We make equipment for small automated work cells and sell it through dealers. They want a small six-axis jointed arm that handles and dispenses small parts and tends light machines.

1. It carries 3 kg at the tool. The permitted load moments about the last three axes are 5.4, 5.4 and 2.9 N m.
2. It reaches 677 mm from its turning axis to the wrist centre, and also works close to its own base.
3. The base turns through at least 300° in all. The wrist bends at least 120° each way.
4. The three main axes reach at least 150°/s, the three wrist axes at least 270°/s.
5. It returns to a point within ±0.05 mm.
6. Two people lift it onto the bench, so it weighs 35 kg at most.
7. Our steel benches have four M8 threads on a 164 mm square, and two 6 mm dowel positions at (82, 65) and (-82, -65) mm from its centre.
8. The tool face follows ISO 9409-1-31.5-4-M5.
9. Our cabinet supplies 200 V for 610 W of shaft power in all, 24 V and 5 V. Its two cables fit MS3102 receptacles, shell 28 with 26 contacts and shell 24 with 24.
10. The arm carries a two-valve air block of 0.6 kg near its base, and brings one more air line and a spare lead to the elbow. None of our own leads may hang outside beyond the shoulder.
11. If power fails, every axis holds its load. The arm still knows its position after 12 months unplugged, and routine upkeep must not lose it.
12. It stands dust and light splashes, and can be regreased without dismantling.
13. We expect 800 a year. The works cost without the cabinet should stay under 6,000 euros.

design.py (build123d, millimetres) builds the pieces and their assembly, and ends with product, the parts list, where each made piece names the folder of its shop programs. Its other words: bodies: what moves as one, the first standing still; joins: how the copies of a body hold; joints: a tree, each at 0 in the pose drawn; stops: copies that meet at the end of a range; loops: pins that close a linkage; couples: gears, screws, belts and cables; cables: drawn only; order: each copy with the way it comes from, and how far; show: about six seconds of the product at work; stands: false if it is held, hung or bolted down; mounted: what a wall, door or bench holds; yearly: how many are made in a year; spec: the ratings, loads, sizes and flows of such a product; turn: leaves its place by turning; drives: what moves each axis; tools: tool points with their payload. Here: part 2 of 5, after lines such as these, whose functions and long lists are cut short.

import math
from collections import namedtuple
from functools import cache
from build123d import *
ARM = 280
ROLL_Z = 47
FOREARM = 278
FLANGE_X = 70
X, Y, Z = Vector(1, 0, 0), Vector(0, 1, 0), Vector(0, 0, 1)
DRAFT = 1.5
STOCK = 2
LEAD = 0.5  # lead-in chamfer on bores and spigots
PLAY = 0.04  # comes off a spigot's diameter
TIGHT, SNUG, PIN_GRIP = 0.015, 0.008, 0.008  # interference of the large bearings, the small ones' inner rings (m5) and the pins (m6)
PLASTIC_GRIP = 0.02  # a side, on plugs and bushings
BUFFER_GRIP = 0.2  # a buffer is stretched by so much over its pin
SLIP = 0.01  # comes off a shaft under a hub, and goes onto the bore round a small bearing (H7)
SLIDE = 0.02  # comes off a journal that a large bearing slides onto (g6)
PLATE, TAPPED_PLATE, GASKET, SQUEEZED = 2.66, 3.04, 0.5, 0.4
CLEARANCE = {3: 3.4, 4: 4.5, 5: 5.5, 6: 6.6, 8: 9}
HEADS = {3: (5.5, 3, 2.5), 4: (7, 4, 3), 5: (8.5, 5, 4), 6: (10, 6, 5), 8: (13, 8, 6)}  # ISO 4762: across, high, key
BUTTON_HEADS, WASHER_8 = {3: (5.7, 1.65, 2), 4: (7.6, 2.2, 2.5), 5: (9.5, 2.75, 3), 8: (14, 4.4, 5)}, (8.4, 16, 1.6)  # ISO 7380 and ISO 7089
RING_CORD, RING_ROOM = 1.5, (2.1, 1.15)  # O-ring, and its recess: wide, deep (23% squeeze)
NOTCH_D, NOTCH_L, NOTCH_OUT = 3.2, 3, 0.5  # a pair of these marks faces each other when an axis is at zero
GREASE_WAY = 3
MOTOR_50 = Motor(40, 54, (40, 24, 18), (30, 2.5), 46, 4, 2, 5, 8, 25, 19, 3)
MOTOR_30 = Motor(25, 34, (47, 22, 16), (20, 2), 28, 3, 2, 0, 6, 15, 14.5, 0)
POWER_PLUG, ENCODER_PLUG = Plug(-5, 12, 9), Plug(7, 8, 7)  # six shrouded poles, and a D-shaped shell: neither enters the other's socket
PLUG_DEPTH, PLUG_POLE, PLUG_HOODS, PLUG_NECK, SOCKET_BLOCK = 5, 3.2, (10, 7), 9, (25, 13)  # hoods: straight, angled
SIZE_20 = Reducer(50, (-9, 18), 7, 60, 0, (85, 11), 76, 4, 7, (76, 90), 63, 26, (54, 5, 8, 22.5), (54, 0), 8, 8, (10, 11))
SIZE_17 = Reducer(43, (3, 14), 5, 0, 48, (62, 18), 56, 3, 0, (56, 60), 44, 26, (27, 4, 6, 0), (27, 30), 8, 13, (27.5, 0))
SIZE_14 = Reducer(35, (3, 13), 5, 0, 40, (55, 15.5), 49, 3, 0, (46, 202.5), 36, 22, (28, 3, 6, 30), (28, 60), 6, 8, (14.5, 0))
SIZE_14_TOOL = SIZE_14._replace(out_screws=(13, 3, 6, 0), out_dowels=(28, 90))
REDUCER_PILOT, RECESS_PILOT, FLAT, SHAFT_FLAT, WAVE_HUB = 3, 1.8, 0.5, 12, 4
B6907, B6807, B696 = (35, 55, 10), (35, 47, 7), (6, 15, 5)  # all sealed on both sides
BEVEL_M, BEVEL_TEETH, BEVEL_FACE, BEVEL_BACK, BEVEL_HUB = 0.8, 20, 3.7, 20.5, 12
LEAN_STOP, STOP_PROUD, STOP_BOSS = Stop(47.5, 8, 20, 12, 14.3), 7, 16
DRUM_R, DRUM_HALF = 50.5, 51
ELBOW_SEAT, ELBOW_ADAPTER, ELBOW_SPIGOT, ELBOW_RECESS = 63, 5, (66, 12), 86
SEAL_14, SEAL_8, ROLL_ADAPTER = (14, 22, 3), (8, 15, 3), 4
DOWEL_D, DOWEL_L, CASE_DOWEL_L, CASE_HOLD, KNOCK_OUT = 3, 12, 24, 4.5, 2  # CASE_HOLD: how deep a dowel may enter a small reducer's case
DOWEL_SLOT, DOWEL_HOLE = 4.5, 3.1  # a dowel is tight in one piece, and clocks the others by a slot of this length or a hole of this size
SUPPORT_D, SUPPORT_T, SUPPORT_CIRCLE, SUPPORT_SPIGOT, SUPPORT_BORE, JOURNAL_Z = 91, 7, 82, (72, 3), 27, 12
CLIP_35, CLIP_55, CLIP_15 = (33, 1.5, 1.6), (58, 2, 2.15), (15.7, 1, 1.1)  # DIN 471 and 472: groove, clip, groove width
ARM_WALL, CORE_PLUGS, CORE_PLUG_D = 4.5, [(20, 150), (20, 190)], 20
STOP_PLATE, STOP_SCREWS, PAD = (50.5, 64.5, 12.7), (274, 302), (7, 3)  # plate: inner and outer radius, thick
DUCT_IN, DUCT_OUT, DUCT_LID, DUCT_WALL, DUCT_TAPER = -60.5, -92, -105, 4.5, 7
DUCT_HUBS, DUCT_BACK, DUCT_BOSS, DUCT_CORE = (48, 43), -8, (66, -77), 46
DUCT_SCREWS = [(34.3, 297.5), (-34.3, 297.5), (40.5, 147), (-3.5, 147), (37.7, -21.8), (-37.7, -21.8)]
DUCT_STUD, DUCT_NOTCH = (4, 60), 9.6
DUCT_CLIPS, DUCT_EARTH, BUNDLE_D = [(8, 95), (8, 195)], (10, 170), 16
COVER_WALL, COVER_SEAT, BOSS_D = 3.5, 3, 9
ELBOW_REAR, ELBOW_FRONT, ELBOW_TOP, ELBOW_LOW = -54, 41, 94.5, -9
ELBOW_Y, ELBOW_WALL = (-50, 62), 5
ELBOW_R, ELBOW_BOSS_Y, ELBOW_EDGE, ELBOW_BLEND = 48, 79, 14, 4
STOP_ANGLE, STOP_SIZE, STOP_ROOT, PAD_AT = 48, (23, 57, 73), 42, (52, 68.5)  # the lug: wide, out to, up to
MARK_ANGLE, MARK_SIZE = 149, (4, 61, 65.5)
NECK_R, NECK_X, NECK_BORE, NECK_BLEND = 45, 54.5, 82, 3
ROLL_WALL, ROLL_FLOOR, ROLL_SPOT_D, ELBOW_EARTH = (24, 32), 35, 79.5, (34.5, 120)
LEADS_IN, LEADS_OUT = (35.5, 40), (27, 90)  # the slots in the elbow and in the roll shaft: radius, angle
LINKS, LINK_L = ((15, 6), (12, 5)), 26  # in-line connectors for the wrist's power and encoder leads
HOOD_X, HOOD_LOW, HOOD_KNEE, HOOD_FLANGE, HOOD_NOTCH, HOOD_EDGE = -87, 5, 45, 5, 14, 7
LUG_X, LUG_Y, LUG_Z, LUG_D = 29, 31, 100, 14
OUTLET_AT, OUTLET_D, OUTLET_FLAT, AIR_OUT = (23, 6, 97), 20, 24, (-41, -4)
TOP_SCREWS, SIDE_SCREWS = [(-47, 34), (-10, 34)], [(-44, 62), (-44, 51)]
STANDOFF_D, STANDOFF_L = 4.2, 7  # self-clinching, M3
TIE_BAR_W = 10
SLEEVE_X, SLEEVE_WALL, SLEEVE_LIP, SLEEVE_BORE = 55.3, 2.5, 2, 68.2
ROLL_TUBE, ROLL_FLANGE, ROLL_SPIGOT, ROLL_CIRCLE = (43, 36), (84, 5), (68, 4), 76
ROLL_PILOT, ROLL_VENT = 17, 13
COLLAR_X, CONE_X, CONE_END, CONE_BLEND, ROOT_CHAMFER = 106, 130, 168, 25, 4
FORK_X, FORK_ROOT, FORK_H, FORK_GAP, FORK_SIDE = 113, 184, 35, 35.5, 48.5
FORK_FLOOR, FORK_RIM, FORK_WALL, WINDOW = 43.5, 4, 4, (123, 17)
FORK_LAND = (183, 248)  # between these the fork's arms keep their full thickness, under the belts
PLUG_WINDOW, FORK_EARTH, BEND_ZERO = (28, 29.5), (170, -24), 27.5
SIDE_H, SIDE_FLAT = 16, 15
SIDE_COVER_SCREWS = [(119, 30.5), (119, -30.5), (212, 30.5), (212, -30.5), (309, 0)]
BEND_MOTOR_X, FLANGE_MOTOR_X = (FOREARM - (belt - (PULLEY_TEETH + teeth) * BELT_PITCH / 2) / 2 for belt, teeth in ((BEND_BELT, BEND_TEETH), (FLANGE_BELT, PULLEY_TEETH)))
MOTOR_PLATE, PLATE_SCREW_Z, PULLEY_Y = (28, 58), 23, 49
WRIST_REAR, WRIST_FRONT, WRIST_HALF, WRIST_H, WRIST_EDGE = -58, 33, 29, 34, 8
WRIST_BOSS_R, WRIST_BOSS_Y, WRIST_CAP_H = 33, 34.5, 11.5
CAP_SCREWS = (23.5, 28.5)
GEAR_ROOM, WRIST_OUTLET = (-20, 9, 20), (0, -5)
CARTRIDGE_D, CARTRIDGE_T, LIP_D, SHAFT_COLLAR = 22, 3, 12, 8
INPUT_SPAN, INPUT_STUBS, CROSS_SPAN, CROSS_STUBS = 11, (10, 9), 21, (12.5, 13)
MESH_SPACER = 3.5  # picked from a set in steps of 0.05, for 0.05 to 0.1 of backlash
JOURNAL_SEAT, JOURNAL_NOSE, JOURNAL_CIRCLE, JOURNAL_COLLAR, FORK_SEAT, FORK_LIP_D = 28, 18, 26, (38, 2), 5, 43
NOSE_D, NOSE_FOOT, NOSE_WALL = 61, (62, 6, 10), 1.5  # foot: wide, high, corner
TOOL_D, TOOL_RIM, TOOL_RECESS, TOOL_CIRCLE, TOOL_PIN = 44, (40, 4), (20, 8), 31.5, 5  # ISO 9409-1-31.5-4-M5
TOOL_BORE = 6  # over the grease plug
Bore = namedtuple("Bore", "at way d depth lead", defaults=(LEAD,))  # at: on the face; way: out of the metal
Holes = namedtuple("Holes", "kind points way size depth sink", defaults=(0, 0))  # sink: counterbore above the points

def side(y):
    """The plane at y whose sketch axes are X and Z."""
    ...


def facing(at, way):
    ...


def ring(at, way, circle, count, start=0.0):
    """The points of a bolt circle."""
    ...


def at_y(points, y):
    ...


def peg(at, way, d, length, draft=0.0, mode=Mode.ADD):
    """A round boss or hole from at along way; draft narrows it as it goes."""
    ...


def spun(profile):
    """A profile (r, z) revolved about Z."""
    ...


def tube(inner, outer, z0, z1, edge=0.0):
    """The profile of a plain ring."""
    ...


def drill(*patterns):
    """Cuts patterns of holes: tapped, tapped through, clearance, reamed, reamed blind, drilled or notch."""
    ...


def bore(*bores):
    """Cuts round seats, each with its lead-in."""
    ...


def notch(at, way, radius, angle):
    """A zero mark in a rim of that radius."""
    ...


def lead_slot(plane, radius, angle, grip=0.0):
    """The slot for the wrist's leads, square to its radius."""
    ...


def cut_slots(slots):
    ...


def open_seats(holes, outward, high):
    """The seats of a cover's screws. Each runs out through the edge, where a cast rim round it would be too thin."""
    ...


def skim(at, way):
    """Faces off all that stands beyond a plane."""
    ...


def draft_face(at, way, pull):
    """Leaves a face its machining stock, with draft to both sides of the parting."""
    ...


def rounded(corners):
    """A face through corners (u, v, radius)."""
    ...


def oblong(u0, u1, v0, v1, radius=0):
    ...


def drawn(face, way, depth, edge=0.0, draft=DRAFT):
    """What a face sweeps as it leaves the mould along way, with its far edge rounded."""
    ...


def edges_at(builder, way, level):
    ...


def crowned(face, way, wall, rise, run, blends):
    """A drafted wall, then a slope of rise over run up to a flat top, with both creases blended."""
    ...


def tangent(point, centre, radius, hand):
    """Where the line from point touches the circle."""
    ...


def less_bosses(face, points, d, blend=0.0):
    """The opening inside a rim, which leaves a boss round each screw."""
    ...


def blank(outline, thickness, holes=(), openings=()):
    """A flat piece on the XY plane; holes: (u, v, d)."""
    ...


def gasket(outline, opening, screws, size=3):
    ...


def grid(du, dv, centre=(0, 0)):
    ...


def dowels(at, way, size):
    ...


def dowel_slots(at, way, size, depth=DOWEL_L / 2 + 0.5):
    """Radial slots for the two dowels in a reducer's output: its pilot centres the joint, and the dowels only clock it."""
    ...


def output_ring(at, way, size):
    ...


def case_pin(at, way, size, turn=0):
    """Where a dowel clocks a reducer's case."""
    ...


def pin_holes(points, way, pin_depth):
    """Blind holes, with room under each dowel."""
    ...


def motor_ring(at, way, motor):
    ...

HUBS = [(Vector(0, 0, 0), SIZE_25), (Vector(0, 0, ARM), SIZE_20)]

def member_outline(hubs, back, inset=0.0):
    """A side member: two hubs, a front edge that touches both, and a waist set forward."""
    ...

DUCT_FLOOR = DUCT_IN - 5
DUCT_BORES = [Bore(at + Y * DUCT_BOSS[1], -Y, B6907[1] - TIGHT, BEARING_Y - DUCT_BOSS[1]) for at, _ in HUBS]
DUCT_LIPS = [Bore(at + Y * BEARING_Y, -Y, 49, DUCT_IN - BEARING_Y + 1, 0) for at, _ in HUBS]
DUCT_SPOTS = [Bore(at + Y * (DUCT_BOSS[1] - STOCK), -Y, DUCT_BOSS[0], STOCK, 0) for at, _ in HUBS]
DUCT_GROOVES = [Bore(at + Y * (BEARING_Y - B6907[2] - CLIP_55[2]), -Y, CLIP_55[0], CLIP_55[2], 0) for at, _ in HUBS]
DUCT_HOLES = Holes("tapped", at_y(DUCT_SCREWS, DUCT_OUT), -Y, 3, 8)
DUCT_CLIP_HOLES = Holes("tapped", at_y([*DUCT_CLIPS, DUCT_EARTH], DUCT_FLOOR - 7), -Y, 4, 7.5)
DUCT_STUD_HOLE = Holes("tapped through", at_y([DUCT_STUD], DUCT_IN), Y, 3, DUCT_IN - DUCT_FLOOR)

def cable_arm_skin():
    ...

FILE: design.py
def cable_arm_room():
    """The harness duct, with a boss for each bearing."""
    with BuildPart() as room:
        add(drawn(side(DUCT_OUT - STOCK) * member_outline(DUCT_HUBS, DUCT_BACK, DUCT_WALL - 0.3), Y, DUCT_FLOOR - DUCT_OUT + STOCK, 3, DUCT_TAPER))
        for at, _ in HUBS:
            peg(at + Y * DUCT_IN, -Y, DUCT_BOSS[0] + 13, DUCT_IN - DUCT_BOSS[1] + STOCK, 23, Mode.SUBTRACT)
        for point in DUCT_SCREWS:
            peg((point[0], DUCT_IN, point[1]), -Y, BOSS_D + 2, DUCT_IN - DUCT_OUT + 5, DRAFT, Mode.SUBTRACT)
        for point in DUCT_CLIP_HOLES.points:
            peg((point.X, DUCT_IN, point.Z), -Y, BOSS_D + 6, DUCT_IN - point.Y, 5, Mode.SUBTRACT)
        for at, _ in HUBS:
            peg(at + Y * (DUCT_BOSS[1] - STOCK), Y, DUCT_CORE, DUCT_IN - DUCT_BOSS[1] + STOCK, 3)
    return room.part


def make_cable_arm():
    with BuildPart() as arm:
        add(cable_arm_skin())
        add(cable_arm_room(), mode=Mode.SUBTRACT)
        skim((0, DUCT_OUT, 0), -Y)
        bore(*DUCT_SPOTS, *DUCT_BORES, *DUCT_LIPS, *DUCT_GROOVES)
        drill(DUCT_HOLES, DUCT_CLIP_HOLES, DUCT_STUD_HOLE)
    return arm.part


DUCT_JOINT = DUCT_OUT - SQUEEZED
CABLE_COVER_HOLES = Holes("clearance", at_y(DUCT_SCREWS, DUCT_JOINT - COVER_SEAT), -Y, 3, COVER_SEAT)
COVER_NOTCHES = [(p, p + Vector(p.X - 20 * (0 < p.Z < ARM), 0, p.Z - min(max(p.Z, 0), ARM)).normalized() * 12) for p in CABLE_COVER_HOLES.points]  # from each screw out through the edge


def cable_cover_skin():
    return crowned(side(DUCT_JOINT + STOCK) * member_outline(DUCT_HUBS, DUCT_BACK), -Y, STOCK + 3.5, DUCT_JOINT - DUCT_LID - 3.5, 9, (4, 5))


def cable_cover_room():
    height = DUCT_JOINT - DUCT_LID
    with BuildPart() as room:
        add(crowned(side(DUCT_JOINT + STOCK) * member_outline(DUCT_HUBS, DUCT_BACK, DUCT_WALL), -Y, STOCK + 3, height - 3 - COVER_WALL, 7, (2, 3)))
        for point in DUCT_SCREWS:
            peg((point[0], DUCT_LID, point[1]), Y, BOSS_D + 5, height + 5, 3, Mode.SUBTRACT)
    return room.part


def make_cable_cover():
    with BuildPart() as cover:
        add(cable_cover_skin())
        add(cable_cover_room(), mode=Mode.SUBTRACT)
        skim((0, DUCT_JOINT, 0), Y)
        with BuildSketch(side(DUCT_JOINT - COVER_SEAT)):
            for screw, out in COVER_NOTCHES:
                SlotCenterPoint(((screw.X + out.X) / 2, (screw.Z + out.Z) / 2), (out.X, out.Z), DUCT_NOTCH)
        extrude(amount=DUCT_JOINT - DUCT_LID, mode=Mode.SUBTRACT)
        drill(CABLE_COVER_HOLES)
    return cover.part


def make_cable_gasket():
    return gasket(member_outline(DUCT_HUBS, DUCT_BACK), less_bosses(member_outline(DUCT_HUBS, DUCT_BACK, DUCT_WALL), DUCT_SCREWS, BOSS_D + 1), DUCT_SCREWS)


# ================================================================ elbow
ROLL = Vector(0, 0, ROLL_Z)
REAR_SCREWS = [(y, z) for y in (ELBOW_Y[0] + HOOD_EDGE, ELBOW_Y[1] - HOOD_EDGE) for z in (ELBOW_LOW + HOOD_EDGE, ELBOW_TOP - HOOD_EDGE)]
ELBOW_BORES = [Bore((0, ELBOW_BOSS_Y, 0), Y, ELBOW_RECESS, ELBOW_BOSS_Y - ELBOW_SEAT), Bore((0, ELBOW_SEAT, 0), Y, ELBOW_SPIGOT[0], 16)]
ELBOW_CASE_HOLES = Holes("tapped", ring((0, ELBOW_SEAT, 0), Y, SIZE_20.circle, 8, 22.5), Y, 4, 9.5)
SUPPORT_BORE_U = Bore((0, -DRUM_HALF, 0), -Y, SUPPORT_SPIGOT[0], 13)
SUPPORT_HOLES_U = Holes("tapped", ring(SUPPORT_BORE_U.at, -Y, SUPPORT_CIRCLE, 3, 30), -Y, 3, 8)
NECK_BORES = [Bore(ROLL + X * NECK_X, X, NECK_BORE, NECK_X - ROLL_FLOOR), Bore(ROLL + X * ROLL_FLOOR, X, SIZE_17.flange[0], ROLL_FLOOR - ROLL_WALL[1]),
              Bore(ROLL + X * ROLL_WALL[1], X, MOTOR_50.pilot[0], ROLL_WALL[1] - ROLL_WALL[0] + STOCK)]
ROLL_SPOT = Bore(ROLL + X * (ROLL_WALL[0] - STOCK), -X, ROLL_SPOT_D, STOCK, 0)
ROLL_CASE_HOLES = Holes("clearance", ring(ROLL + X * ROLL_WALL[1], X, SIZE_17.circle, 6, 30), X, 3, ROLL_WALL[1] - ROLL_WALL[0])
ROLL_MOTOR_HOLES = Holes("tapped through", motor_ring(ROLL + X * ROLL_WALL[1], X, MOTOR_50), X, 4, ROLL_WALL[1] - ROLL_WALL[0])
ELBOW_PIN_HOLE = pin_holes(case_pin((0, ELBOW_SEAT, 0), Y, SIZE_20, 90), Y, (CASE_DOWEL_L - ELBOW_ADAPTER) / 2)
ROLL_PIN_HOLE = pin_holes(case_pin(ROLL + X * ROLL_WALL[1], X, SIZE_17), X, (DOWEL_L - ROLL_ADAPTER) / 2)
ROLL_PORTS = Holes("tapped through", ring(ROLL + X * ROLL_WALL[0], X, 2 * SIZE_17.port[0], 2), -X, 6, ROLL_WALL[1] - ROLL_WALL[0])
ELBOW_EARTH_HOLE = Holes("tapped through", ring(ROLL + X * ROLL_WALL[0], X, 2 * ELBOW_EARTH[0], 1, ELBOW_EARTH[1]), -X, 5, ROLL_FLOOR - ROLL_WALL[0])
WALL_SLOT = lead_slot(facing(ROLL + X * ROLL_FLOOR, X), *LEADS_IN)
ELBOW_NOTCH, NECK_NOTCH = notch((0, ELBOW_BOSS_Y, 0), Y, ELBOW_R, -MARK_ANGLE), notch(ROLL + X * NECK_X, X, NECK_R, 180)
REAR_HOLES = Holes("tapped", [Vector(ELBOW_REAR, *p) for p in REAR_SCREWS], -X, 3, 8)
OUTLET_BORE = Bore(OUTLET_AT, Z, OUTLET_D, 9)
LUG_HOLES = Holes("tapped", [Vector(LUG_X, s * LUG_Y, LUG_Z) for s in (1, -1)], Z, 5, 7)
AIR_HOLE = Holes("tapped through", [Vector(*AIR_OUT, ELBOW_TOP + 0.5)], Z, 8, ELBOW_WALL + 1)
TOP_HOLES = Holes("clearance", [Vector(*p, ELBOW_TOP - 3.5) for p in TOP_SCREWS], Z, 3, 6, 5)
SIDE_HOLES = Holes("clearance", at_y(SIDE_SCREWS, ELBOW_Y[0]), -Y, 3, ELBOW_WALL)
TOP_PAD_Z = ELBOW_TOP - 8


def elbow_section(inset=0.0):
    return oblong(ELBOW_Y[0] + inset, ELBOW_Y[1] - inset, ELBOW_LOW + inset, ELBOW_TOP - inset, ELBOW_EDGE - inset)


def elbow_opening():
    return less_bosses(elbow_section(ELBOW_WALL), REAR_SCREWS, BOSS_D + 1, 2)


def pad(x, width, y0, y1, radius=6):
    """A pad on the elbow's top, with draft to both sides of y = 0."""
    corners = [(width / 2 + 0.5 - abs(y) / 40, y, radius if y else 0) for y in (y0, 0, y1)]
    return rounded([(x + half, y, r) for half, y, r in corners] + [(x - half, y, r) for half, y, r in corners[::-1]])


def elbow_box():
    profile = side(0) * oblong(ELBOW_REAR - 40, ELBOW_FRONT, ELBOW_LOW - 0.5, ELBOW_TOP + 0.5, ELBOW_EDGE + 2)
    return drawn(profile, Y, ELBOW_Y[1], ELBOW_EDGE, 1) + drawn(profile, -Y, -ELBOW_Y[0], ELBOW_EDGE, 1)


def elbow_skin():
    with BuildPart() as necked:
        add(elbow_box())
        with BuildSketch(Plane.XY.offset(ROLL_Z)):
            Polygon((ROLL_WALL[0], 0), (NECK_X + 5, 0), (NECK_X + 5, NECK_R), (ELBOW_FRONT + 4, NECK_R), (ELBOW_FRONT - 4, NECK_R + 1.5), (ROLL_WALL[0], NECK_R + 1.5), align=None)
        revolve(axis=Axis(ROLL, X))
        fillet(necked.edges(Select.NEW), NECK_BLEND)
    with BuildPart() as skin:
        add(elbow_box())
        with BuildPart():
            peg((0, 0, 0), Y, 2 * ELBOW_R + 3, ELBOW_BOSS_Y + STOCK, 1.1)
            peg((0, 0, 0), -Y, 2 * ELBOW_R + 3, DRUM_HALF + STOCK, 3.5)
        fillet(skin.edges(Select.NEW), ELBOW_BLEND)
        add(necked.part)
        draft_face((ELBOW_REAR, 0, 0), -X, Y)
        draft_face((NECK_X, 0, 0), X, Y)
        with BuildSketch(Plane.XY.offset(ELBOW_TOP - 12)):
            add(pad(LUG_X, LUG_D, -LUG_Y - LUG_D / 2, LUG_Y + LUG_D / 2))
            add(pad(OUTLET_AT[0], 28, OUTLET_AT[1] - 18, OUTLET_AT[1] + 16))
        extrude(amount=LUG_Z + 5 - ELBOW_TOP + 12)
        draft_face((0, 0, LUG_Z), Z, Y)
        for angle, (wide, out, top), root, edge in ((STOP_ANGLE, STOP_SIZE, STOP_ROOT, 1.5), (MARK_ANGLE, MARK_SIZE, ELBOW_Y[1] - 2, 1)):
            add(drawn(side(root) * Rot(0, 0, angle) * oblong(ELBOW_R - 4, out, -wide / 2, wide / 2, 1.6 * edge), Y, top - root, edge / 2))
    return skin.part


def elbow_room():
    """Room for two motors and the harness."""
    with BuildPart() as room:
        extrude(Plane.YZ.offset(ELBOW_REAR - 5) * elbow_opening(), ROLL_WALL[0] - STOCK - ELBOW_REAR + 5)
        peg((0, -40, 0), Y, 2 * (ELBOW_R - ELBOW_WALL), 89)
        peg((0, 49, 0), Y, 2 * ELBOW_R - 4, 20, mode=Mode.SUBTRACT)
        peg((0, -40, 0), -Y, 2 * ELBOW_R - 4, 20, mode=Mode.SUBTRACT)
        peg(ROLL + X * (ROLL_WALL[0] - STOCK), X, 2 * NECK_R, 30, mode=Mode.SUBTRACT)
        extrude(Plane.XY.offset(TOP_PAD_Z) * oblong(ELBOW_REAR - 6, TOP_SCREWS[1][0] + 7, TOP_SCREWS[0][1] - 7, TOP_SCREWS[0][1] + 7), 10, mode=Mode.SUBTRACT)
        peg((0, 40, 0), Y, ELBOW_SPIGOT[0] - 2 * STOCK, 30)
        peg((0, ELBOW_SEAT + STOCK, 0), Y, ELBOW_RECESS - 2 * STOCK, 20)
        peg((0, -35, 0), -Y, SUPPORT_SPIGOT[0] - 2 * STOCK, 22)
        peg(ROLL + X * (ROLL_FLOOR + STOCK), X, NECK_BORE - 2 * STOCK, 25)
        peg(ROLL + X * 15, X, MOTOR_50.pilot[0] - 2 * STOCK, 25)
    return room.part


def make_elbow_housing():
    with BuildPart() as housing:
        add(elbow_skin())
        add(elbow_room(), mode=Mode.SUBTRACT)
        for at, way in (((ELBOW_REAR, 0, 0), -X), ((NECK_X, 0, 0), X), ((0, ELBOW_BOSS_Y, 0), Y), ((0, -DRUM_HALF, 0), -Y), ((0, 0, LUG_Z), Z)):
            skim(at, way)
        extrude(Plane.XY.offset(OUTLET_AT[2]) * oblong(0, ELBOW_FRONT, -OUTLET_FLAT, OUTLET_FLAT), LUG_Z - OUTLET_AT[2], mode=Mode.SUBTRACT)
        bore(*ELBOW_BORES, SUPPORT_BORE_U, *NECK_BORES, ROLL_SPOT, OUTLET_BORE)
        drill(ELBOW_CASE_HOLES, SUPPORT_HOLES_U, ROLL_CASE_HOLES, ROLL_MOTOR_HOLES, REAR_HOLES, LUG_HOLES, AIR_HOLE, TOP_HOLES, SIDE_HOLES)
        drill(ELBOW_PIN_HOLE, ROLL_PIN_HOLE, ROLL_PORTS, ELBOW_EARTH_HOLE, ELBOW_NOTCH, NECK_NOTCH)
        extrude(WALL_SLOT, ROLL_FLOOR - ROLL_WALL[0] + STOCK, dir=-X, mode=Mode.SUBTRACT)
    return housing.part


HOOD_JOINT = ELBOW_REAR - SQUEEZED
REAR_COVER_HOLES = Holes("clearance", [Vector(HOOD_JOINT - HOOD_FLANGE + 1.5, *p) for p in REAR_SCREWS], -X, 3, HOOD_FLANGE - 1.5)
REAR_COVER_SEATS = open_seats(REAR_COVER_HOLES, [Vector(0, math.copysign(1, y), math.copysign(1, z)) for y, z in REAR_SCREWS], 3)


def hood_section(x, low, inset):
    """The rear cover across: notched at the top corners for its screws."""
    y0, y1, top, r = ELBOW_Y[0] + inset, ELBOW_Y[1] - inset, ELBOW_TOP - inset, 6.5
    return Plane.YZ.offset(x) * rounded([(y0, low, r), (y1, low, r), (y1, top - HOOD_NOTCH, r), (y1 - HOOD_NOTCH, top - HOOD_NOTCH, r), (y1 - HOOD_NOTCH, top, r),
                                         (y0 + HOOD_NOTCH, top, r), (y0 + HOOD_NOTCH, top - HOOD_NOTCH, r), (y0, top - HOOD_NOTCH, r)])


def rear_cover_skin():
    with BuildPart() as skin:
        loft([hood_section(HOOD_JOINT - HOOD_FLANGE + 1, HOOD_LOW, 0.5), hood_section(HOOD_X, HOOD_KNEE, 2)], ruled=True)
        fillet(skin.faces().sort_by(Axis.X)[0].edges(), 3)
        add(drawn(Plane.YZ.offset(HOOD_JOINT + STOCK) * elbow_section(), -X, HOOD_FLANGE + STOCK))
    return skin.part


def rear_cover_room():
    with BuildPart() as room:
        loft([hood_section(HOOD_JOINT + STOCK, HOOD_LOW - 2, COVER_WALL + 0.5), hood_section(HOOD_X + COVER_WALL, HOOD_KNEE + 2, COVER_WALL + 2.2)], ruled=True)
        fillet(room.faces().sort_by(Axis.X)[0].edges(), 2)
    return room.part


def make_rear_cover():
    with BuildPart() as cover:
        add(rear_cover_skin())
        add(rear_cover_room(), mode=Mode.SUBTRACT)
        skim((HOOD_JOINT, 0, 0), X)
        cut_slots(REAR_COVER_SEATS)
        drill(REAR_COVER_HOLES)
    return cover.part


def make_rear_gasket():
    return gasket(elbow_section(), elbow_opening(), REAR_SCREWS)


def strip_holes(screws):
    return [(s * math.dist(*screws) / 2, 0) for s in (1, -1)]


def strip(screws, width=TIE_BAR_W):
    """A strip round which leads are tied; it stands on two standoffs, which are clinched into it."""
    half = (math.dist(*screws) + width) / 2
    return blank(oblong(-half, half, -width / 2, width / 2, 2), TAPPED_PLATE, [(*p, STANDOFF_D) for p in strip_holes(screws)])


def make_long_tie_bar():
    return strip(TOP_SCREWS)


def make_short_tie_bar():
    return strip(SIDE_SCREWS)


# ================================================================ forearm
ROLL_FACE = ROLL_WALL[1] + ROLL_ADAPTER + SIZE_17.length
ROLL_BACK = COLLAR_X - SLEEVE_LIP - ROLL_FLANGE[1]
ROLL_PROFILE = [((ROLL_PILOT - PLAY) / 2, ROLL_FACE - 1.8, LEAD), ((ROLL_PILOT - PLAY) / 2, ROLL_FACE), (ROLL_TUBE[0] / 2, ROLL_FACE, LEAD), (ROLL_TUBE[0] / 2, ROLL_BACK), (ROLL_FLANGE[0] / 2, ROLL_BACK, LEAD),
                (ROLL_FLANGE[0] / 2, COLLAR_X - SLEEVE_LIP, LEAD), ((ROLL_SPIGOT[0] - PLAY) / 2, COLLAR_X - SLEEVE_LIP), ((ROLL_SPIGOT[0] - PLAY) / 2, COLLAR_X + ROLL_SPIGOT[1], LEAD),
                (ROLL_TUBE[1] / 2, COLLAR_X + ROLL_SPIGOT[1], LEAD), (ROLL_TUBE[1] / 2, ROLL_FACE + 5), (ROLL_VENT / 2, ROLL_FACE + 5), (ROLL_VENT / 2, ROLL_FACE - 1.8)]
ROLL_OUTPUT_HOLES = Holes("clearance", output_ring((0, 0, ROLL_FACE + 5), Z, SIZE_17), Z, 4, 5)
ROLL_FLANGE_HOLES = Holes("clearance", ring((0, 0, COLLAR_X - SLEEVE_LIP), Z, ROLL_CIRCLE, 4, 45), Z, 4, ROLL_FLANGE[1])
ROLL_DOWEL_SLOTS = dowel_slots((0, 0, ROLL_FACE), -Z, SIZE_17, ROLL_OUTPUT_HOLES.depth)
ROLL_COLLAR_PIN_HOLE = Holes("reamed", ring((0, 0, COLLAR_X - SLEEVE_LIP), Z, ROLL_CIRCLE, 1), Z, DOWEL_HOLE, ROLL_FLANGE[1])
SHAFT_SLOT = lead_slot(Plane.XY.offset(COLLAR_X + ROLL_SPIGOT[1]), *LEADS_OUT)


def make_roll_shaft():
    with BuildPart() as shaft:
        add(spun(ROLL_PROFILE))
        drill(ROLL_OUTPUT_HOLES, ROLL_FLANGE_HOLES, ROLL_COLLAR_PIN_HOLE)
        cut_slots(ROLL_DOWEL_SLOTS)
        extrude(SHAFT_SLOT, COLLAR_X + ROLL_SPIGOT[1] - ROLL_BACK, dir=-Z, mode=Mode.SUBTRACT)
    return shaft.part


SLEEVE_PROFILE = [(NECK_R, SLEEVE_X, 0.3), (NECK_R, COLLAR_X, LEAD), (SLEEVE_BORE / 2, COLLAR_X, 0.3), (SLEEVE_BORE / 2, COLLAR_X - SLEEVE_LIP, LEAD),
                  (NECK_R - SLEEVE_WALL, COLLAR_X - SLEEVE_LIP), (NECK_R - SLEEVE_WALL, SLEEVE_X, LEAD)]
SLEEVE_HOLES = Holes("clearance", ring((0, 0, COLLAR_X), Z, ROLL_CIRCLE, 4, 45), Z, 4, SLEEVE_LIP)
SLEEVE_PIN_HOLE = Holes("reamed", ring((0, 0, COLLAR_X), Z, ROLL_CIRCLE, 1), Z, DOWEL_HOLE, SLEEVE_LIP)
SLEEVE_NOTCH = notch((0, 0, SLEEVE_X), -Z, NECK_R, 180)


def make_neck_sleeve():
    with BuildPart() as sleeve:
        add(spun(SLEEVE_PROFILE))
        drill(SLEEVE_HOLES, SLEEVE_PIN_HOLE, SLEEVE_NOTCH)
    return sleeve.part


WRIST = Vector(FOREARM, 0, 0)
FORK_PAD_X = FOREARM - FORK_H + 2
COLLAR_BORE = Bore((COLLAR_X, 0, 0), -X, ROLL_SPIGOT[0], ROLL_SPIGOT[1] + 1)
COLLAR_HOLES = Holes("tapped through", ring(COLLAR_BORE.at, X, ROLL_CIRCLE, 4, 45), -X, 4, 12)
BEND_BORE = Bore(WRIST + Y * FORK_FLOOR, Y, SIZE_14.recess, FORK_FLOOR - FORK_GAP + STOCK + 1)
BEND_HOLES = Holes("clearance", ring(WRIST + Y * FORK_FLOOR, Y, SIZE_14.circle, 4, 45), Y, 3, FORK_FLOOR - FORK_GAP)
FORK_BEARING_BORE = Bore(WRIST - Y * FORK_FLOOR, -Y, B6807[1] - TIGHT, FORK_SEAT)
FORK_LIP = Bore(WRIST - Y * FORK_FLOOR, -Y, FORK_LIP_D, BEND_BORE.depth, 0)
FORK_COVER_HOLES = [Holes("tapped", at_y(SIDE_COVER_SCREWS, s * FORK_SIDE), Y * s, 3, 7.5) for s in (1, -1)]
FORK_PLATE_HOLES = [Holes("tapped through", at_y([(x, PLATE_SCREW_Z), (x, -PLATE_SCREW_Z)], s * FORK_FLOOR), Y * s, 4, FORK_FLOOR - FORK_GAP) for s, x in ((1, BEND_MOTOR_X), (-1, FLANGE_MOTOR_X))]
COLLAR_PIN_HOLE = pin_holes(ring(COLLAR_BORE.at, X, ROLL_CIRCLE, 1), -X, DOWEL_L - ROLL_FLANGE[1] - SLEEVE_LIP)
# The wrist slides out across the bend reducer's dowel, so this one is loose: the cartridge's flange shuts it in, and a magnet draws it
BEND_PIN_HOLE = Holes("reamed", case_pin(WRIST + Y * FORK_FLOOR, -Y, SIZE_14, 45), Y, DOWEL_HOLE, FORK_FLOOR - FORK_GAP)
FORK_ZERO_HOLE = Holes("reamed", [WRIST + Vector(0, -FORK_FLOOR, BEND_ZERO)], -Y, DOWEL_D, FORK_FLOOR - FORK_GAP)  # at zero a pin passes through it into the wrist, and a plug shuts it afterwards
FORK_EARTH_HOLE = Holes("tapped through", at_y([FORK_EARTH], FORK_FLOOR), Y, 4, FORK_FLOOR - FORK_GAP)


def fork_outline(inset=0.0):
    r = FORK_H - inset
    with BuildSketch() as outline:
        with BuildLine():
            FilletPolyline((FOREARM, r), (FORK_X + inset, r), (FORK_X + inset, -r), (FOREARM, -r), radius=max(5 - inset, 3))
            ThreePointArc((FOREARM, -r), (FOREARM + r, 0), (FOREARM, r))
        make_face()
    return outline.face()


def side_pockets():
    """One for the motor's plate, and one round the wrist's axis."""
    with BuildSketch() as pockets:
        add(fork_outline(FORK_RIM))
        add(oblong(*FORK_LAND, -FORK_H, FORK_H), mode=Mode.SUBTRACT)
    return [less_bosses(face, SIDE_COVER_SCREWS, 6.6, 3.5) for face in pockets.faces()]


def fork_skin():
    with BuildPart() as skin:
        for way in (Z, -Z):
            add(drawn(oblong(FORK_X - 0.4, 400, -FORK_SIDE - STOCK, FORK_SIDE + STOCK), way, FORK_H + 1, draft=1))
        extrude(side(0) * fork_outline(), 60, both=True, mode=Mode.INTERSECT)
        with BuildSketch(Plane.XY):
            add(rounded([(COLLAR_X - 5, 0, 0), (CONE_END + 4, 0, 0), (CONE_END + 4, FORK_H - 1, 0), (CONE_X, NECK_R, CONE_BLEND), (COLLAR_X - 5, NECK_R, 0)]))
        revolve(axis=Axis.X)
        draft_face((COLLAR_X, 0, 0), -X, Z)
        gap = rounded([(FORK_ROOT, -FORK_GAP - 0.7, 4), (400, -FORK_GAP - 0.7, 0), (400, FORK_GAP - STOCK - 0.3, 0), (FORK_PAD_X, FORK_GAP - STOCK - 0.3, 0), (FORK_PAD_X - 6, FORK_GAP + 0.7, 0), (FORK_ROOT, FORK_GAP + 0.7, 4)])
        add([drawn(gap, way, FORK_H + 1, draft=-1) for way in (Z, -Z)], mode=Mode.SUBTRACT)
        root = oblong(FORK_ROOT, FORK_ROOT + 10, ROOT_CHAMFER - FORK_GAP, FORK_GAP - ROOT_CHAMFER, 2)
        add([drawn(Pos(way * (FORK_H - ROOT_CHAMFER)) * root, way, ROOT_CHAMFER + 1, draft=-45) for way in (Z, -Z)], mode=Mode.SUBTRACT)
    return skin.part


def fork_room():
    """Room for the two wrist motors, with a window over each one's plugs."""
    front = FORK_ROOT - FORK_WALL + 0.5
    with BuildPart() as room:
        extrude(side(0) * oblong(FORK_X + FORK_WALL + 1, front, FORK_WALL - FORK_H, FORK_H - FORK_WALL, 4), FORK_GAP, both=True)
        extrude(side(0) * oblong(WINDOW[0], front, -WINDOW[1], WINDOW[1], 4), FORK_SIDE + 5, both=True)
        for x, way in ((BEND_MOTOR_X, -Y), (FLANGE_MOTOR_X, Y)):
            extrude(side(0) * oblong(x - PLUG_WINDOW[0] / 2, x + PLUG_WINDOW[0] / 2, 0, PLUG_WINDOW[1], 2.5), FORK_SIDE + 5, dir=way)
        peg((COLLAR_X - 5, 0, 0), X, ROLL_SPIGOT[0] - 2 * STOCK, 22)
    return room.part


def make_fork():
    with BuildPart() as fork:
        add(fork_skin())
        add(fork_room(), mode=Mode.SUBTRACT)
        skim((COLLAR_X, 0, 0), -X)
        extrude(oblong(FORK_PAD_X - 10, 400, 0, FORK_GAP), 50, both=True, mode=Mode.SUBTRACT)
        for s in (1, -1):
            skim((0, s * FORK_SIDE, 0), Y * s)
            for pocket in side_pockets():
                extrude(side(s * FORK_FLOOR) * pocket, FORK_SIDE - FORK_FLOOR, dir=Y * s, mode=Mode.SUBTRACT)
        bore(COLLAR_BORE, BEND_BORE, FORK_BEARING_BORE, FORK_LIP)
        drill(COLLAR_HOLES, BEND_HOLES, *FORK_COVER_HOLES, *FORK_PLATE_HOLES, COLLAR_PIN_HOLE, BEND_PIN_HOLE, FORK_ZERO_HOLE, FORK_EARTH_HOLE)
    return fork.part


SIDE_COVER_HOLES = Holes("clearance", [Vector(x, z, COVER_SEAT) for x, z in SIDE_COVER_SCREWS], Z, 3, COVER_SEAT)
SIDE_COVER_SEATS = open_seats(SIDE_COVER_HOLES, [Y - X, -Y - X, Y, -Y, X], SIDE_H - COVER_SEAT)

def side_cover_room():
    with BuildPart() as room:
        add(drawn(Plane.XY.offset(-STOCK) * fork_outline(FORK_RIM), Z, STOCK + 2.5, draft=3))
        loft([room.faces().sort_by(Axis.Z)[-1], Plane.XY.offset(SIDE_H - COVER_WALL + 0.2) * fork_outline(FORK_H - SIDE_FLAT + 1)], ruled=True)
        for point in SIDE_COVER_SCREWS:
            peg((*point, SIDE_H), -Z, BOSS_D + 3, SIDE_H + 5, 3, Mode.SUBTRACT)
    return room.part


def side_cover_skin():
    """Along Z from its joint face."""
    with BuildPart() as skin:
        add(drawn(Plane.XY.offset(-STOCK) * fork_outline(), Z, STOCK + 4))
        loft([skin.faces().sort_by(Axis.Z)[-1], Plane.XY.offset(SIDE_H) * fork_outline(FORK_H - SIDE_FLAT)], ruled=True)
        fillet(edges_at(skin, Z, SIDE_H), 4)
        fillet(edges_at(skin, Z, 4), 2)
    return skin.part


def make_side_cover():
    with BuildPart() as cover:
        add(side_cover_skin())
        add(side_cover_room(), mode=Mode.SUBTRACT)
        skim((0, 0, 0), -Z)
        cut_slots(SIDE_COVER_SEATS)
        drill(SIDE_COVER_HOLES)
    return cover.part


def make_side_gasket():
    return gasket(fork_outline(), less_bosses(fork_outline(FORK_RIM), SIDE_COVER_SCREWS, 7), SIDE_COVER_SCREWS)


def make_motor_plate():
    with BuildSketch() as slots:
        with Locations((0, PLATE_SCREW_Z), (0, -PLATE_SCREW_Z)):
            SlotCenterToCenter(3, CLEARANCE[4])
    (w, h), holes = MOTOR_PLATE, [(p.X, p.Y, CLEARANCE[3]) for p in motor_ring((0, 0, 0), Z, MOTOR_30)]
    return blank(oblong(-w / 2, w / 2, -h / 2, h / 2, 5), PLATE, [(0, 0, MOTOR_30.pilot[0] + 0.2), *holes], slots.faces())


# ================================================================ wrist
BEND_FACE = FORK_GAP - SIZE_14.length
NOSE_FACE = WRIST_FRONT + CARTRIDGE_T + SIZE_14.flange[1] + NOSE_WALL
TOOL_SEAT = WRIST_FRONT + CARTRIDGE_T + SIZE_14.length
CAP_POINTS = grid(2 * CAP_SCREWS[0], 2 * CAP_SCREWS[1])
BEND_POCKET = [Bore((0, WRIST_BOSS_Y, 0), Y, SIZE_14.flange[0] + 1.5, WRIST_BOSS_Y - BEND_FACE - 2), Bore((0, BEND_FACE + 2, 0), Y, SIZE_14.output, 2, 0.3)]
JOURNAL_BORE = Bore((0, -WRIST_BOSS_Y, 0), -Y, B6807[0], WRIST_BOSS_Y - JOURNAL_SEAT)
JOURNAL_WAY = Bore((0, -JOURNAL_SEAT, 0), -Y, JOURNAL_NOSE + 1, JOURNAL_SEAT + GEAR_ROOM[0] + 1, 0)
JOURNAL_THREADS = Holes("tapped through", ring(JOURNAL_WAY.at, -Y, JOURNAL_CIRCLE, 3), -Y, 3, JOURNAL_SEAT + GEAR_ROOM[0])
CARTRIDGE_BORE = Bore((WRIST_FRONT, 0, 0), X, CARTRIDGE_D, WRIST_FRONT - GEAR_ROOM[2] + 1)
BEND_HEADS = GEAR_ROOM[1] + BUTTON_HEADS[3][1]  # the counterbores run on through the journal's seat, for the screws and their driver
BEND_OUTPUT_HOLES = Holes("clearance", output_ring((0, BEND_HEADS, 0), Y, SIZE_14), -Y, 3, BEND_FACE - BEND_HEADS, BEND_HEADS + JOURNAL_SEAT + 1)
BEND_DOWEL_HOLES = Holes("reamed", dowels((0, BEND_FACE, 0), -Y, SIZE_14), Y, DOWEL_HOLE, BEND_FACE - GEAR_ROOM[1])
NOSE_PIN_HOLE = pin_holes(case_pin(CARTRIDGE_BORE.at, X, SIZE_14), X, DOWEL_L - CARTRIDGE_T - CASE_HOLD)
WRIST_ZERO_HOLE = pin_holes([Vector(0, -WRIST_BOSS_Y, BEND_ZERO)], -Y, 5)
# Grease goes in at the bend cartridge and in the middle of the tool flange, through each reducer to the mitre gears, and out underneath.
BEND_WAY = Holes("drilled", [Y * BEND_FACE], Y, 5, BEND_FACE - GEAR_ROOM[1])
NOSE_WAY = Holes("drilled", [Vector(WRIST_FRONT, 0, -SIZE_14.port[0])], X, GREASE_WAY, WRIST_FRONT - GEAR_ROOM[2] + 1)
WRIST_OUTLET_HOLE = Holes("tapped through", [Vector(*WRIST_OUTLET, -WRIST_H)], -Z, 6, WRIST_H - GEAR_ROOM[2] - 1)
NOSE_HOLES = Holes("tapped", ring(CARTRIDGE_BORE.at, X, SIZE_14.circle, 4, 45), X, 3, 6)
CAP_HOLES = Holes("tapped", [Vector(WRIST_REAR, *p) for p in CAP_POINTS], -X, 3, 7.5)


def wrist_section(inset=0.0):
    return oblong(inset - WRIST_HALF, WRIST_HALF - inset, inset - WRIST_H, WRIST_H - inset, WRIST_EDGE - inset)


def wrist_opening():
    return less_bosses(wrist_section(FORK_WALL), CAP_POINTS, BOSS_D, 2)


def wrist_skin():
    profile = side(0) * oblong(WRIST_REAR - 20, WRIST_FRONT + 20, -WRIST_H - 0.3, WRIST_H + 0.3, 10)
    with BuildPart() as skin:
        for way in (Y, -Y):
            add(drawn(profile, way, WRIST_HALF, WRIST_EDGE, 1))
            peg((0, 0, 0), way, 2 * WRIST_BOSS_R + 1, WRIST_BOSS_Y + STOCK, 1.2)
        draft_face((WRIST_REAR, 0, 0), -X, Y)
        draft_face((WRIST_FRONT, 0, 0), X, Y)
    return skin.part


def wrist_room():
    """Room round the greased bevel pair."""
    y0, y1, reach = GEAR_ROOM
    with BuildPart() as room:
        extrude(Plane.YZ.offset(WRIST_REAR - 5) * wrist_opening(), -WRIST_BOSS_R - WRIST_REAR + 5)
        extrude(side(y0) * oblong(-WRIST_BOSS_R - 5, reach, -reach - 1, reach + 1, 8), y1 - y0, dir=Y)
        peg((0, y0 + 1, 0), -Y, JOURNAL_WAY.d - 2 * STOCK, 20)
        peg((0, -JOURNAL_SEAT - STOCK, 0), -Y, JOURNAL_BORE.d - 2 * STOCK, 10)
    return room.part


def wrist_pocket():
    """Room for the bend reducer."""
    with BuildPart() as pocket:
        peg((0, WRIST_BOSS_Y + STOCK + 1, 0), -Y, BEND_POCKET[0].d - 3, BEND_POCKET[0].depth + 1, 3)
    return pocket.part


def make_wrist_body():
    with BuildPart() as body:
        add(wrist_skin())
        add([wrist_room(), wrist_pocket()], mode=Mode.SUBTRACT)
        for at, way in (((WRIST_REAR, 0, 0), -X), ((WRIST_FRONT, 0, 0), X), ((0, WRIST_BOSS_Y, 0), Y), ((0, -WRIST_BOSS_Y, 0), -Y)):
            skim(at, way)
        bore(*BEND_POCKET, JOURNAL_BORE, JOURNAL_WAY, CARTRIDGE_BORE)
        drill(BEND_OUTPUT_HOLES, NOSE_HOLES, JOURNAL_THREADS, CAP_HOLES, BEND_DOWEL_HOLES, NOSE_PIN_HOLE, WRIST_ZERO_HOLE, BEND_WAY, NOSE_WAY, WRIST_OUTLET_HOLE)
    return body.part


CAP_JOINT = WRIST_REAR - SQUEEZED
WRIST_CAP_HOLES = Holes("clearance", [Vector(CAP_JOINT - COVER_SEAT, *p) for p in CAP_POINTS], -X, 3, COVER_SEAT)
WRIST_CAP_SEATS = open_seats(WRIST_CAP_HOLES, [Vector(0, *p) for p in grid(1, 1)], WRIST_CAP_H - COVER_SEAT)


def cap_section(x, inset, notch):
    y, z = WRIST_HALF - inset, WRIST_H - inset
    corners = [(y, z - notch), (y - notch, z), (notch - y, z), (-y, z - notch), (-y, notch - z), (notch - y, -z), (y - notch, -z), (y, notch - z)]
    return Plane.YZ.offset(x) * rounded([(*c, 8) for c in corners])


def wrist_cap_skin():
    with BuildPart() as skin:
        loft([cap_section(CAP_JOINT - COVER_SEAT, 0.6, 15), cap_section(CAP_JOINT - WRIST_CAP_H, 2.5, 15)], ruled=True)
        fillet(skin.faces().sort_by(Axis.X)[0].edges(), 4)
        add(drawn(Plane.YZ.offset(CAP_JOINT + STOCK) * wrist_section(), -X, STOCK + COVER_SEAT + 1))
    return skin.part


def wrist_cap_room():
    with BuildPart() as room:
        loft([cap_section(CAP_JOINT + STOCK, FORK_WALL, 14), cap_section(CAP_JOINT - WRIST_CAP_H + COVER_WALL, 6.5, 14)], ruled=True)
        fillet(room.faces().sort_by(Axis.X)[0].edges(), 2.5)
    return room.part


def make_wrist_cap():
    with BuildPart() as cap:
        add(wrist_cap_skin())
        add(wrist_cap_room(), mode=Mode.SUBTRACT)
        skim((CAP_JOINT, 0, 0), X)
        cut_slots(WRIST_CAP_SEATS)
        drill(WRIST_CAP_HOLES)
    return cap.part


def make_wrist_gasket():
    return gasket(wrist_section(), wrist_opening(), CAP_POINTS)


def cartridge_bore(mouth, floor):
    """The bore that a pair of 696 bearings slides into, from its lip up to its mouth."""
    r = (B696[1] + SLIP) / 2
    return [(r, mouth, LEAD), (r, floor), (LIP_D / 2, floor), (LIP_D / 2, floor - 1)]


def clip_groove(z):
    return spun(tube(0, CLIP_15[0], z, z + CLIP_15[2]))


# Both input cartridges have z = 0 on the reducer's input face, and point into it.
CARTRIDGE_CLIP = -1
CARTRIDGE_FLOOR = CARTRIDGE_CLIP - INPUT_SPAN
CARTRIDGE_PILOT = (SIZE_14.recess - PLAY) / 2
BEND_GRIP = FORK_FLOOR - FORK_GAP
BEND_CARTRIDGE_PROFILE = [(CARTRIDGE_D / 2, CARTRIDGE_FLOOR - 1, LEAD), (CARTRIDGE_D / 2, -BEND_GRIP - CARTRIDGE_T), (SIZE_14.flange[0] / 2, -BEND_GRIP - CARTRIDGE_T, 0.3),
                          (SIZE_14.flange[0] / 2, -BEND_GRIP, 0.3), (CARTRIDGE_PILOT, -BEND_GRIP), (CARTRIDGE_PILOT, RECESS_PILOT, 0.3), *cartridge_bore(RECESS_PILOT, CARTRIDGE_FLOOR)]
BEND_CARTRIDGE_HOLES = Holes("clearance", ring((0, 0, -BEND_GRIP - CARTRIDGE_T), Z, SIZE_14.circle, 4, 45), -Z, 3, CARTRIDGE_T)
NOSE_CARTRIDGE_PROFILE = [((CARTRIDGE_D - PLAY) / 2, CARTRIDGE_FLOOR - 1, LEAD), ((CARTRIDGE_D - PLAY) / 2, -CARTRIDGE_T), (SIZE_14.flange[0] / 2 - 0.1, -CARTRIDGE_T, 0.3),
                          (SIZE_14.flange[0] / 2 - 0.1, 0, 0.3), (CARTRIDGE_PILOT, 0), (CARTRIDGE_PILOT, RECESS_PILOT, 0.3), *cartridge_bore(RECESS_PILOT, CARTRIDGE_FLOOR)]
NOSE_CARTRIDGE_HOLES = Holes("clearance", ring((0, 0, 0), Z, SIZE_14.circle, 4, 45), Z, 3, CARTRIDGE_T)
BEND_INLET = Holes("tapped through", [Vector(*SIZE_14.port, -BEND_GRIP - CARTRIDGE_T)], -Z, 5, BEND_GRIP + CARTRIDGE_T + RECESS_PILOT)
NOSE_CARTRIDGE_PIN_HOLE = Holes("reamed", case_pin((0, 0, 0), Z, SIZE_14), Z, DOWEL_HOLE, CARTRIDGE_T)
NOSE_CARTRIDGE_WAY = Holes("drilled", [Vector(0, -SIZE_14.port[0], RECESS_PILOT)], Z, GREASE_WAY, RECESS_PILOT + CARTRIDGE_T)


def make_bend_cartridge():
    with BuildPart() as cartridge:
        add(spun(BEND_CARTRIDGE_PROFILE))
        add(clip_groove(CARTRIDGE_CLIP), mode=Mode.SUBTRACT)
        drill(BEND_CARTRIDGE_HOLES, BEND_INLET)
    return cartridge.part


def make_nose_cartridge():
    with BuildPart() as cartridge:
        add(spun(NOSE_CARTRIDGE_PROFILE))
        add(clip_groove(CARTRIDGE_CLIP), mode=Mode.SUBTRACT)
        drill(NOSE_CARTRIDGE_HOLES, NOSE_CARTRIDGE_PIN_HOLE, NOSE_CARTRIDGE_WAY)
    return cartridge.part


# The journal has z = 0 at the wrist centre.
JOURNAL_FLOOR = BEVEL_BACK + MESH_SPACER
JOURNAL_END = JOURNAL_FLOOR - 1
JOURNAL_SHOULDER = FORK_FLOOR - FORK_SEAT + B6807[2] + 0.3  # the fork's bearing floats on it
JOURNAL_TOP = JOURNAL_SHOULDER + JOURNAL_COLLAR[1]
JOURNAL_PROFILE = [(JOURNAL_NOSE / 2, JOURNAL_END, LEAD), (JOURNAL_NOSE / 2, JOURNAL_SEAT), ((B6807[0] - SLIDE) / 2, JOURNAL_SEAT, LEAD), ((B6807[0] - SLIDE) / 2, JOURNAL_SHOULDER),
                   (JOURNAL_COLLAR[0] / 2, JOURNAL_SHOULDER), (JOURNAL_COLLAR[0] / 2, JOURNAL_TOP, LEAD), *cartridge_bore(JOURNAL_TOP, JOURNAL_FLOOR)]
JOURNAL_HOLES = Holes("clearance", ring((0, 0, JOURNAL_TOP - 3), Z, JOURNAL_CIRCLE, 3), Z, 3, JOURNAL_TOP - 3 - JOURNAL_SEAT, 3)


def make_wrist_journal():
    with BuildPart() as journal:
        add(spun(JOURNAL_PROFILE))
        add(clip_groove(JOURNAL_FLOOR + CROSS_SPAN), mode=Mode.SUBTRACT)
        drill(JOURNAL_HOLES)
    return journal.part


def shaft_profile(span, stubs):
    """A wrist shaft: z = 0 on the outer face of its first bearing, and a collar between the two."""
    r, stub, collar = (B696[0] + SNUG) / 2, (B696[0] - SLIP) / 2, SHAFT_COLLAR / 2
    return [(0, -stubs[0]), (stub, -stubs[0], LEAD), (stub, -1), (r, 0), (r, B696[2]), (collar, B696[2]),
            (collar, span - B696[2]), (r, span - B696[2]), (r, span), (stub, span + 1), (stub, span + stubs[1], LEAD), (0, span + stubs[1])]


def shaft_flats(span, stubs):
    return [(-stubs[0], -1.5), (span + 1.5, span + stubs[1])]


def end_thread(z, size):
    """For the screw that draws a wave generator onto the end of its shaft."""
    return Holes("tapped", [Z * z], Z, size, {5: 9, 3: 6.5}[size])


def wrist_shaft(span, stubs, *holes):
    with BuildPart() as shaft:
        add(spun(shaft_profile(span, stubs)))
        for z0, z1 in shaft_flats(span, stubs):
            extrude(Plane.XY.offset(z0) * oblong(B696[0] / 2 - FLAT, 5, -5, 5), z1 - z0, mode=Mode.SUBTRACT)
        drill(*holes)
    return shaft.part


INPUT_THREAD = end_thread(INPUT_SPAN + INPUT_STUBS[1], 3)


def make_input_shaft():
    return wrist_shaft(INPUT_SPAN, INPUT_STUBS, INPUT_THREAD)


def make_cross_shaft():
    return wrist_shaft(CROSS_SPAN, CROSS_STUBS)


NOSE_STEP, NOSE_BLANK = WRIST_FRONT + NOSE_FOOT[1], 85
NOSE_PROFILE = [(NOSE_BLANK / 2, WRIST_FRONT + 0.3), (NOSE_BLANK / 2, NOSE_STEP), (NOSE_D / 2, NOSE_STEP), (NOSE_D / 2, NOSE_FACE, 1),
                (SIZE_14.output / 2 + 0.5, NOSE_FACE), (SIZE_14.output / 2 + 0.5, NOSE_FACE - NOSE_WALL), (SIZE_14.flange[0] / 2 + 0.1, NOSE_FACE - NOSE_WALL), (SIZE_14.flange[0] / 2 + 0.1, WRIST_FRONT + 0.3, LEAD)]
NOSE_RING_HOLES = Holes("clearance", ring((0, 0, NOSE_FACE), Z, SIZE_14.circle, 4, 45), Z, 3, NOSE_WALL)
NOSE_ZERO_HOLE = Holes("drilled", case_pin((0, 0, NOSE_FACE), Z, SIZE_14), Z, NOTCH_D, NOSE_WALL)  # at zero a pin in the flange's notch passes through it into the reducer's case


def nose_foot():
    return oblong(-NOSE_FOOT[0] / 2, NOSE_FOOT[0] / 2, -WRIST_H, WRIST_H, NOSE_FOOT[2])


def make_nose_ring():
    with BuildPart() as nose:
        add(spun(NOSE_PROFILE))
        extrude(nose_foot(), NOSE_FACE, dir=Z, mode=Mode.INTERSECT)
        drill(NOSE_RING_HOLES, NOSE_ZERO_HOLE)
    return nose.part


TOOL_PROFILE = [(TOOL_D / 2, TOOL_SEAT - 1.5, LEAD), (TOOL_D / 2, FLANGE_X - TOOL_RIM[1], LEAD), ((TOOL_RIM[0] - 0.02) / 2, FLANGE_X - TOOL_RIM[1]), ((TOOL_RIM[0] - 0.02) / 2, FLANGE_X, LEAD),
                (TOOL_RECESS[0] / 2, FLANGE_X, LEAD), (TOOL_RECESS[0] / 2, FLANGE_X - TOOL_RECESS[1]), (TOOL_BORE / 2, FLANGE_X - TOOL_RECESS[1]), (TOOL_BORE / 2, TOOL_SEAT),
                (SIZE_14.output / 2, TOOL_SEAT), (SIZE_14.output / 2, TOOL_SEAT - 1.5, 0.3)]
TOOL_HOLES = Holes("tapped through", ring((0, 0, FLANGE_X), Z, TOOL_CIRCLE, 4, 45), Z, 5, FLANGE_X - TOOL_SEAT + 1.5)
TOOL_PIN_HOLE = Holes("reamed", ring((0, 0, FLANGE_X), Z, TOOL_CIRCLE, 1), Z, TOOL_PIN, FLANGE_X - TOOL_SEAT + 1.5)
TOOL_FIXING_HOLES = Holes("clearance", output_ring((0, 0, FLANGE_X - TOOL_RECESS[1]), Z, SIZE_14_TOOL), Z, 3, FLANGE_X - TOOL_RECESS[1] - TOOL_SEAT)
TOOL_DOWEL_SLOTS = dowel_slots((0, 0, TOOL_SEAT), -Z, SIZE_14_TOOL)
TOOL_NOTCH = Holes("notch", case_pin((0, 0, TOOL_SEAT - 1.5), Z, SIZE_14), -Z, NOTCH_D, FLANGE_X - TOOL_RIM[1] - TOOL_SEAT + 2)


def make_tool_flange():
    with BuildPart() as flange:
        add(spun(TOOL_PROFILE))
        drill(TOOL_HOLES, TOOL_PIN_HOLE, TOOL_FIXING_HOLES, TOOL_NOTCH)
        cut_slots(TOOL_DOWEL_SLOTS)
    return flange.part


# ================================================================ bought parts, each along Z
def hexagon(z, across, depth, mode=Mode.ADD):
    with BuildSketch(Plane.XY.offset(z)) as outline:
        RegularPolygon(across / 2, 6, major_radius=False)
    extrude(outline.sketch, depth, mode=mode)


def flatted(d, z0, z1, mode=Mode.SUBTRACT):
    """A round with one flat, to carry torque."""
    with BuildSketch(Plane.XY.offset(z0)) as outline:
        Circle(d / 2)
        split(bisect_by=Plane.YZ.offset(d / 2 - FLAT), keep=Keep.BOTTOM)
    extrude(outline.sketch, z1 - z0, mode=mode)


@cache
def cap_screw(size, length):
    across, high, key = HEADS[size]
    with BuildPart() as screw:
        add(spun([(0, -length), (size / 2, -length, 0.35), (size / 2, 0), (across / 2, 0), (across / 2, high, high / 10), (0, high)]))
        hexagon(high, key, -0.55 * high, Mode.SUBTRACT)
    return screw.part


@cache
def button_screw(size, length):
    across, high, key = BUTTON_HEADS[size]
    with BuildPart() as screw:
        add(spun([(0, -length), (size / 2, -length, 0.35), (size / 2, 0), (across / 2, 0), (across / 2, 0.15 * high), (0.45 * across, 0.4 * high), (0.22 * across, high), (0, high)]))
        hexagon(high, key, -0.65 * high, Mode.SUBTRACT)
    return screw.part


@cache
def set_screw(size, length):
    with BuildPart() as screw:
        add(spun([(0, -length), (size / 2, -length, size / 8), (size / 2, 0), (0, 0)]))
        hexagon(0, size / 2, -min(length, size) * 0.4, Mode.SUBTRACT)
    return screw.part


@cache
def dowel(d, length):
    return spun(tube(0, d + PIN_GRIP, 0, length, d / 10))


def buffer(stop):
    return spun(tube(stop.pin - BUFFER_GRIP, stop.buffer, 0, STOP_PROUD, 0.3))


def make_stop_pad():
    return spun([(0, 0), (PAD[0] / 2, 0), (0.42 * PAD[0], -PAD[1]), (0, -PAD[1])])


def make_core_plug():
    r = CORE_PLUG_D / 2 + PLASTIC_GRIP
    return spun([(0, -ARM_WALL), (r, -ARM_WALL, 1), (r, 0), (r - 1, 0), (r - 1, 1 - ARM_WALL, 0.5), (0, 1 - ARM_WALL)])


def make_mesh_spacer():
    return spun(tube(B696[0] + 0.1, SHAFT_COLLAR, 0, MESH_SPACER))


@cache
def bearing(size, outer):
    d, outside, width = size
    race = d + 0.32 * (outside - d)
    track = [(race / 2, 0), *([(race / 2, width / 2 - 1.5), (race / 2 + 1.5, width / 2), (race / 2, width / 2 + 1.5)] if d > 10 else []), (race / 2, width)]
    rim = outside / 2 if outer else d / 2
    return spun([*track, (rim, width, 0.3), (rim, 0, 0.3)])


@cache
def circlip(inner, outer, thickness):
    with BuildPart() as clip:
        add(spun(tube(inner, outer, 0, thickness)))
        extrude(oblong(0, outer, -inner / 12, inner / 12), thickness, mode=Mode.SUBTRACT)
    return clip.part


@cache
def o_ring(d):
    with BuildPart() as seal:
        Torus((d + RING_CORD) / 2, RING_CORD / 2)
    return seal.part


@cache
def lip_seal(size):
    r, outside, width = size[0] / 2, size[1] / 2 + 0.1, size[2]
    return spun([(outside, 0, 0.3), (outside, width, 0.3), (outside - 1.2, width), (outside - 1.2, 1.2), (r + 1.4, 1.2), (r + 1.2, width - 1), (r, width - 1), (r, width - 2), (r + 0.6, 0)])


def motor_section(motor, z):
    with BuildSketch() as section:
        Rectangle(motor.square, motor.square)
        Circle(motor.corner / 2, mode=Mode.INTERSECT)
    return Plane.XY.offset(z) * section.face()


def motor_holes(motor):
    if motor.flange:
        return Holes("clearance", motor_ring((0, 0, 0), Z, motor), Z, motor.screw, motor.flange)
    return Holes("tapped", motor_ring((0, 0, 0), Z, motor), Z, motor.screw, 5)


def motor_grooves(motor, z0, z1):
    """Grooves along the corners, for the screws and their driver."""
    for point in motor_ring((0, 0, z0), Z, motor) if motor.flange else ():
        extrude(Plane(point, x_dir=(point.X, point.Y, 0), z_dir=Z) * oblong(-4.2, 20, -4.2, 4.2, 4), z1 - z0, mode=Mode.SUBTRACT)


def socket_at(motor, plug):
    return Vector(plug.x, motor.socket, -sum(motor.lengths[:2]) - SOCKET_BLOCK[1] / 2)


def plug_face(plug, grip=0.0):
    u, v, pole = plug.wide / 2, plug.high / 2, PLUG_POLE
    with BuildSketch() as face:
        if plug is POWER_PLUG:
            with GridLocations(u - pole / 2, 2 * v - pole, 3, 2):
                Rectangle(pole + 2 * grip, pole + 2 * grip)
            with Locations((pole / 2 - u, 0)):
                Rectangle(pole / 2 + 2 * grip, 2 * v - pole)
        else:
            add(rounded([(-u - grip, -v - grip, 1), (u + grip, -v - grip, 1), (u + grip - 1.5, v + grip, 1), (1.5 - u - grip, v + grip, 1)]))
    return face.sketch


@cache
def motor_plug(plug, angled):
    """Its poles, its hood, and the tab that frees its latch."""
    u, v, high = plug.wide / 2 + 0.5, plug.high / 2 + 0.5, PLUG_HOODS[angled]
    with BuildPart() as body:
        extrude(oblong(-u, u, -PLUG_NECK if angled else -v, v, 1), high, dir=Z)
        extrude(Plane.XY.offset(1) * oblong(-2, 2, v - 1, v + 1.2), high - 2, dir=Z)
        extrude(plug_face(plug, PLASTIC_GRIP), PLUG_DEPTH, dir=-Z)
    return body.part


def make_link(wide, high):  # plug and socket are drawn mated, as one
    with BuildPart() as link:
        extrude(Plane.YZ * oblong(-wide / 2, wide / 2, -high, 0), LINK_L / 2, both=True)
    return link.part


def cable_tie(*inside):
    """A band across X, drawn tight round these faces."""
    with BuildPart() as tie:
        with BuildSketch(Plane.YZ):
            add(list(inside))
            offset(amount=1)
            add(list(inside), mode=Mode.SUBTRACT)
        extrude(amount=1.8, both=True)
    return tie.part


def make_link_tie():
    (power, low), (signal, high) = LINKS
    half = [(TIE_BAR_W / 2, TAPPED_PLATE), (signal, 0), (power, -high), (power, -high - low)]
    return cable_tie(rounded([(u, v, 0) for u, v in half[::-1]] + [(-u, v, 0) for u, v in half]))


def make_trunk_tie():
    centre, r = (0, TAPPED_PLATE + BUNDLE_D / 2), BUNDLE_D / 2
    u, v = tangent((TIE_BAR_W / 2, 0), centre, r, 1)
    return cable_tie(rounded([(-TIE_BAR_W / 2, 0, 0), (TIE_BAR_W / 2, 0, 0), (u, v, 0), (-u, v, 0)]), Pos(*centre) * Circle(r).face())
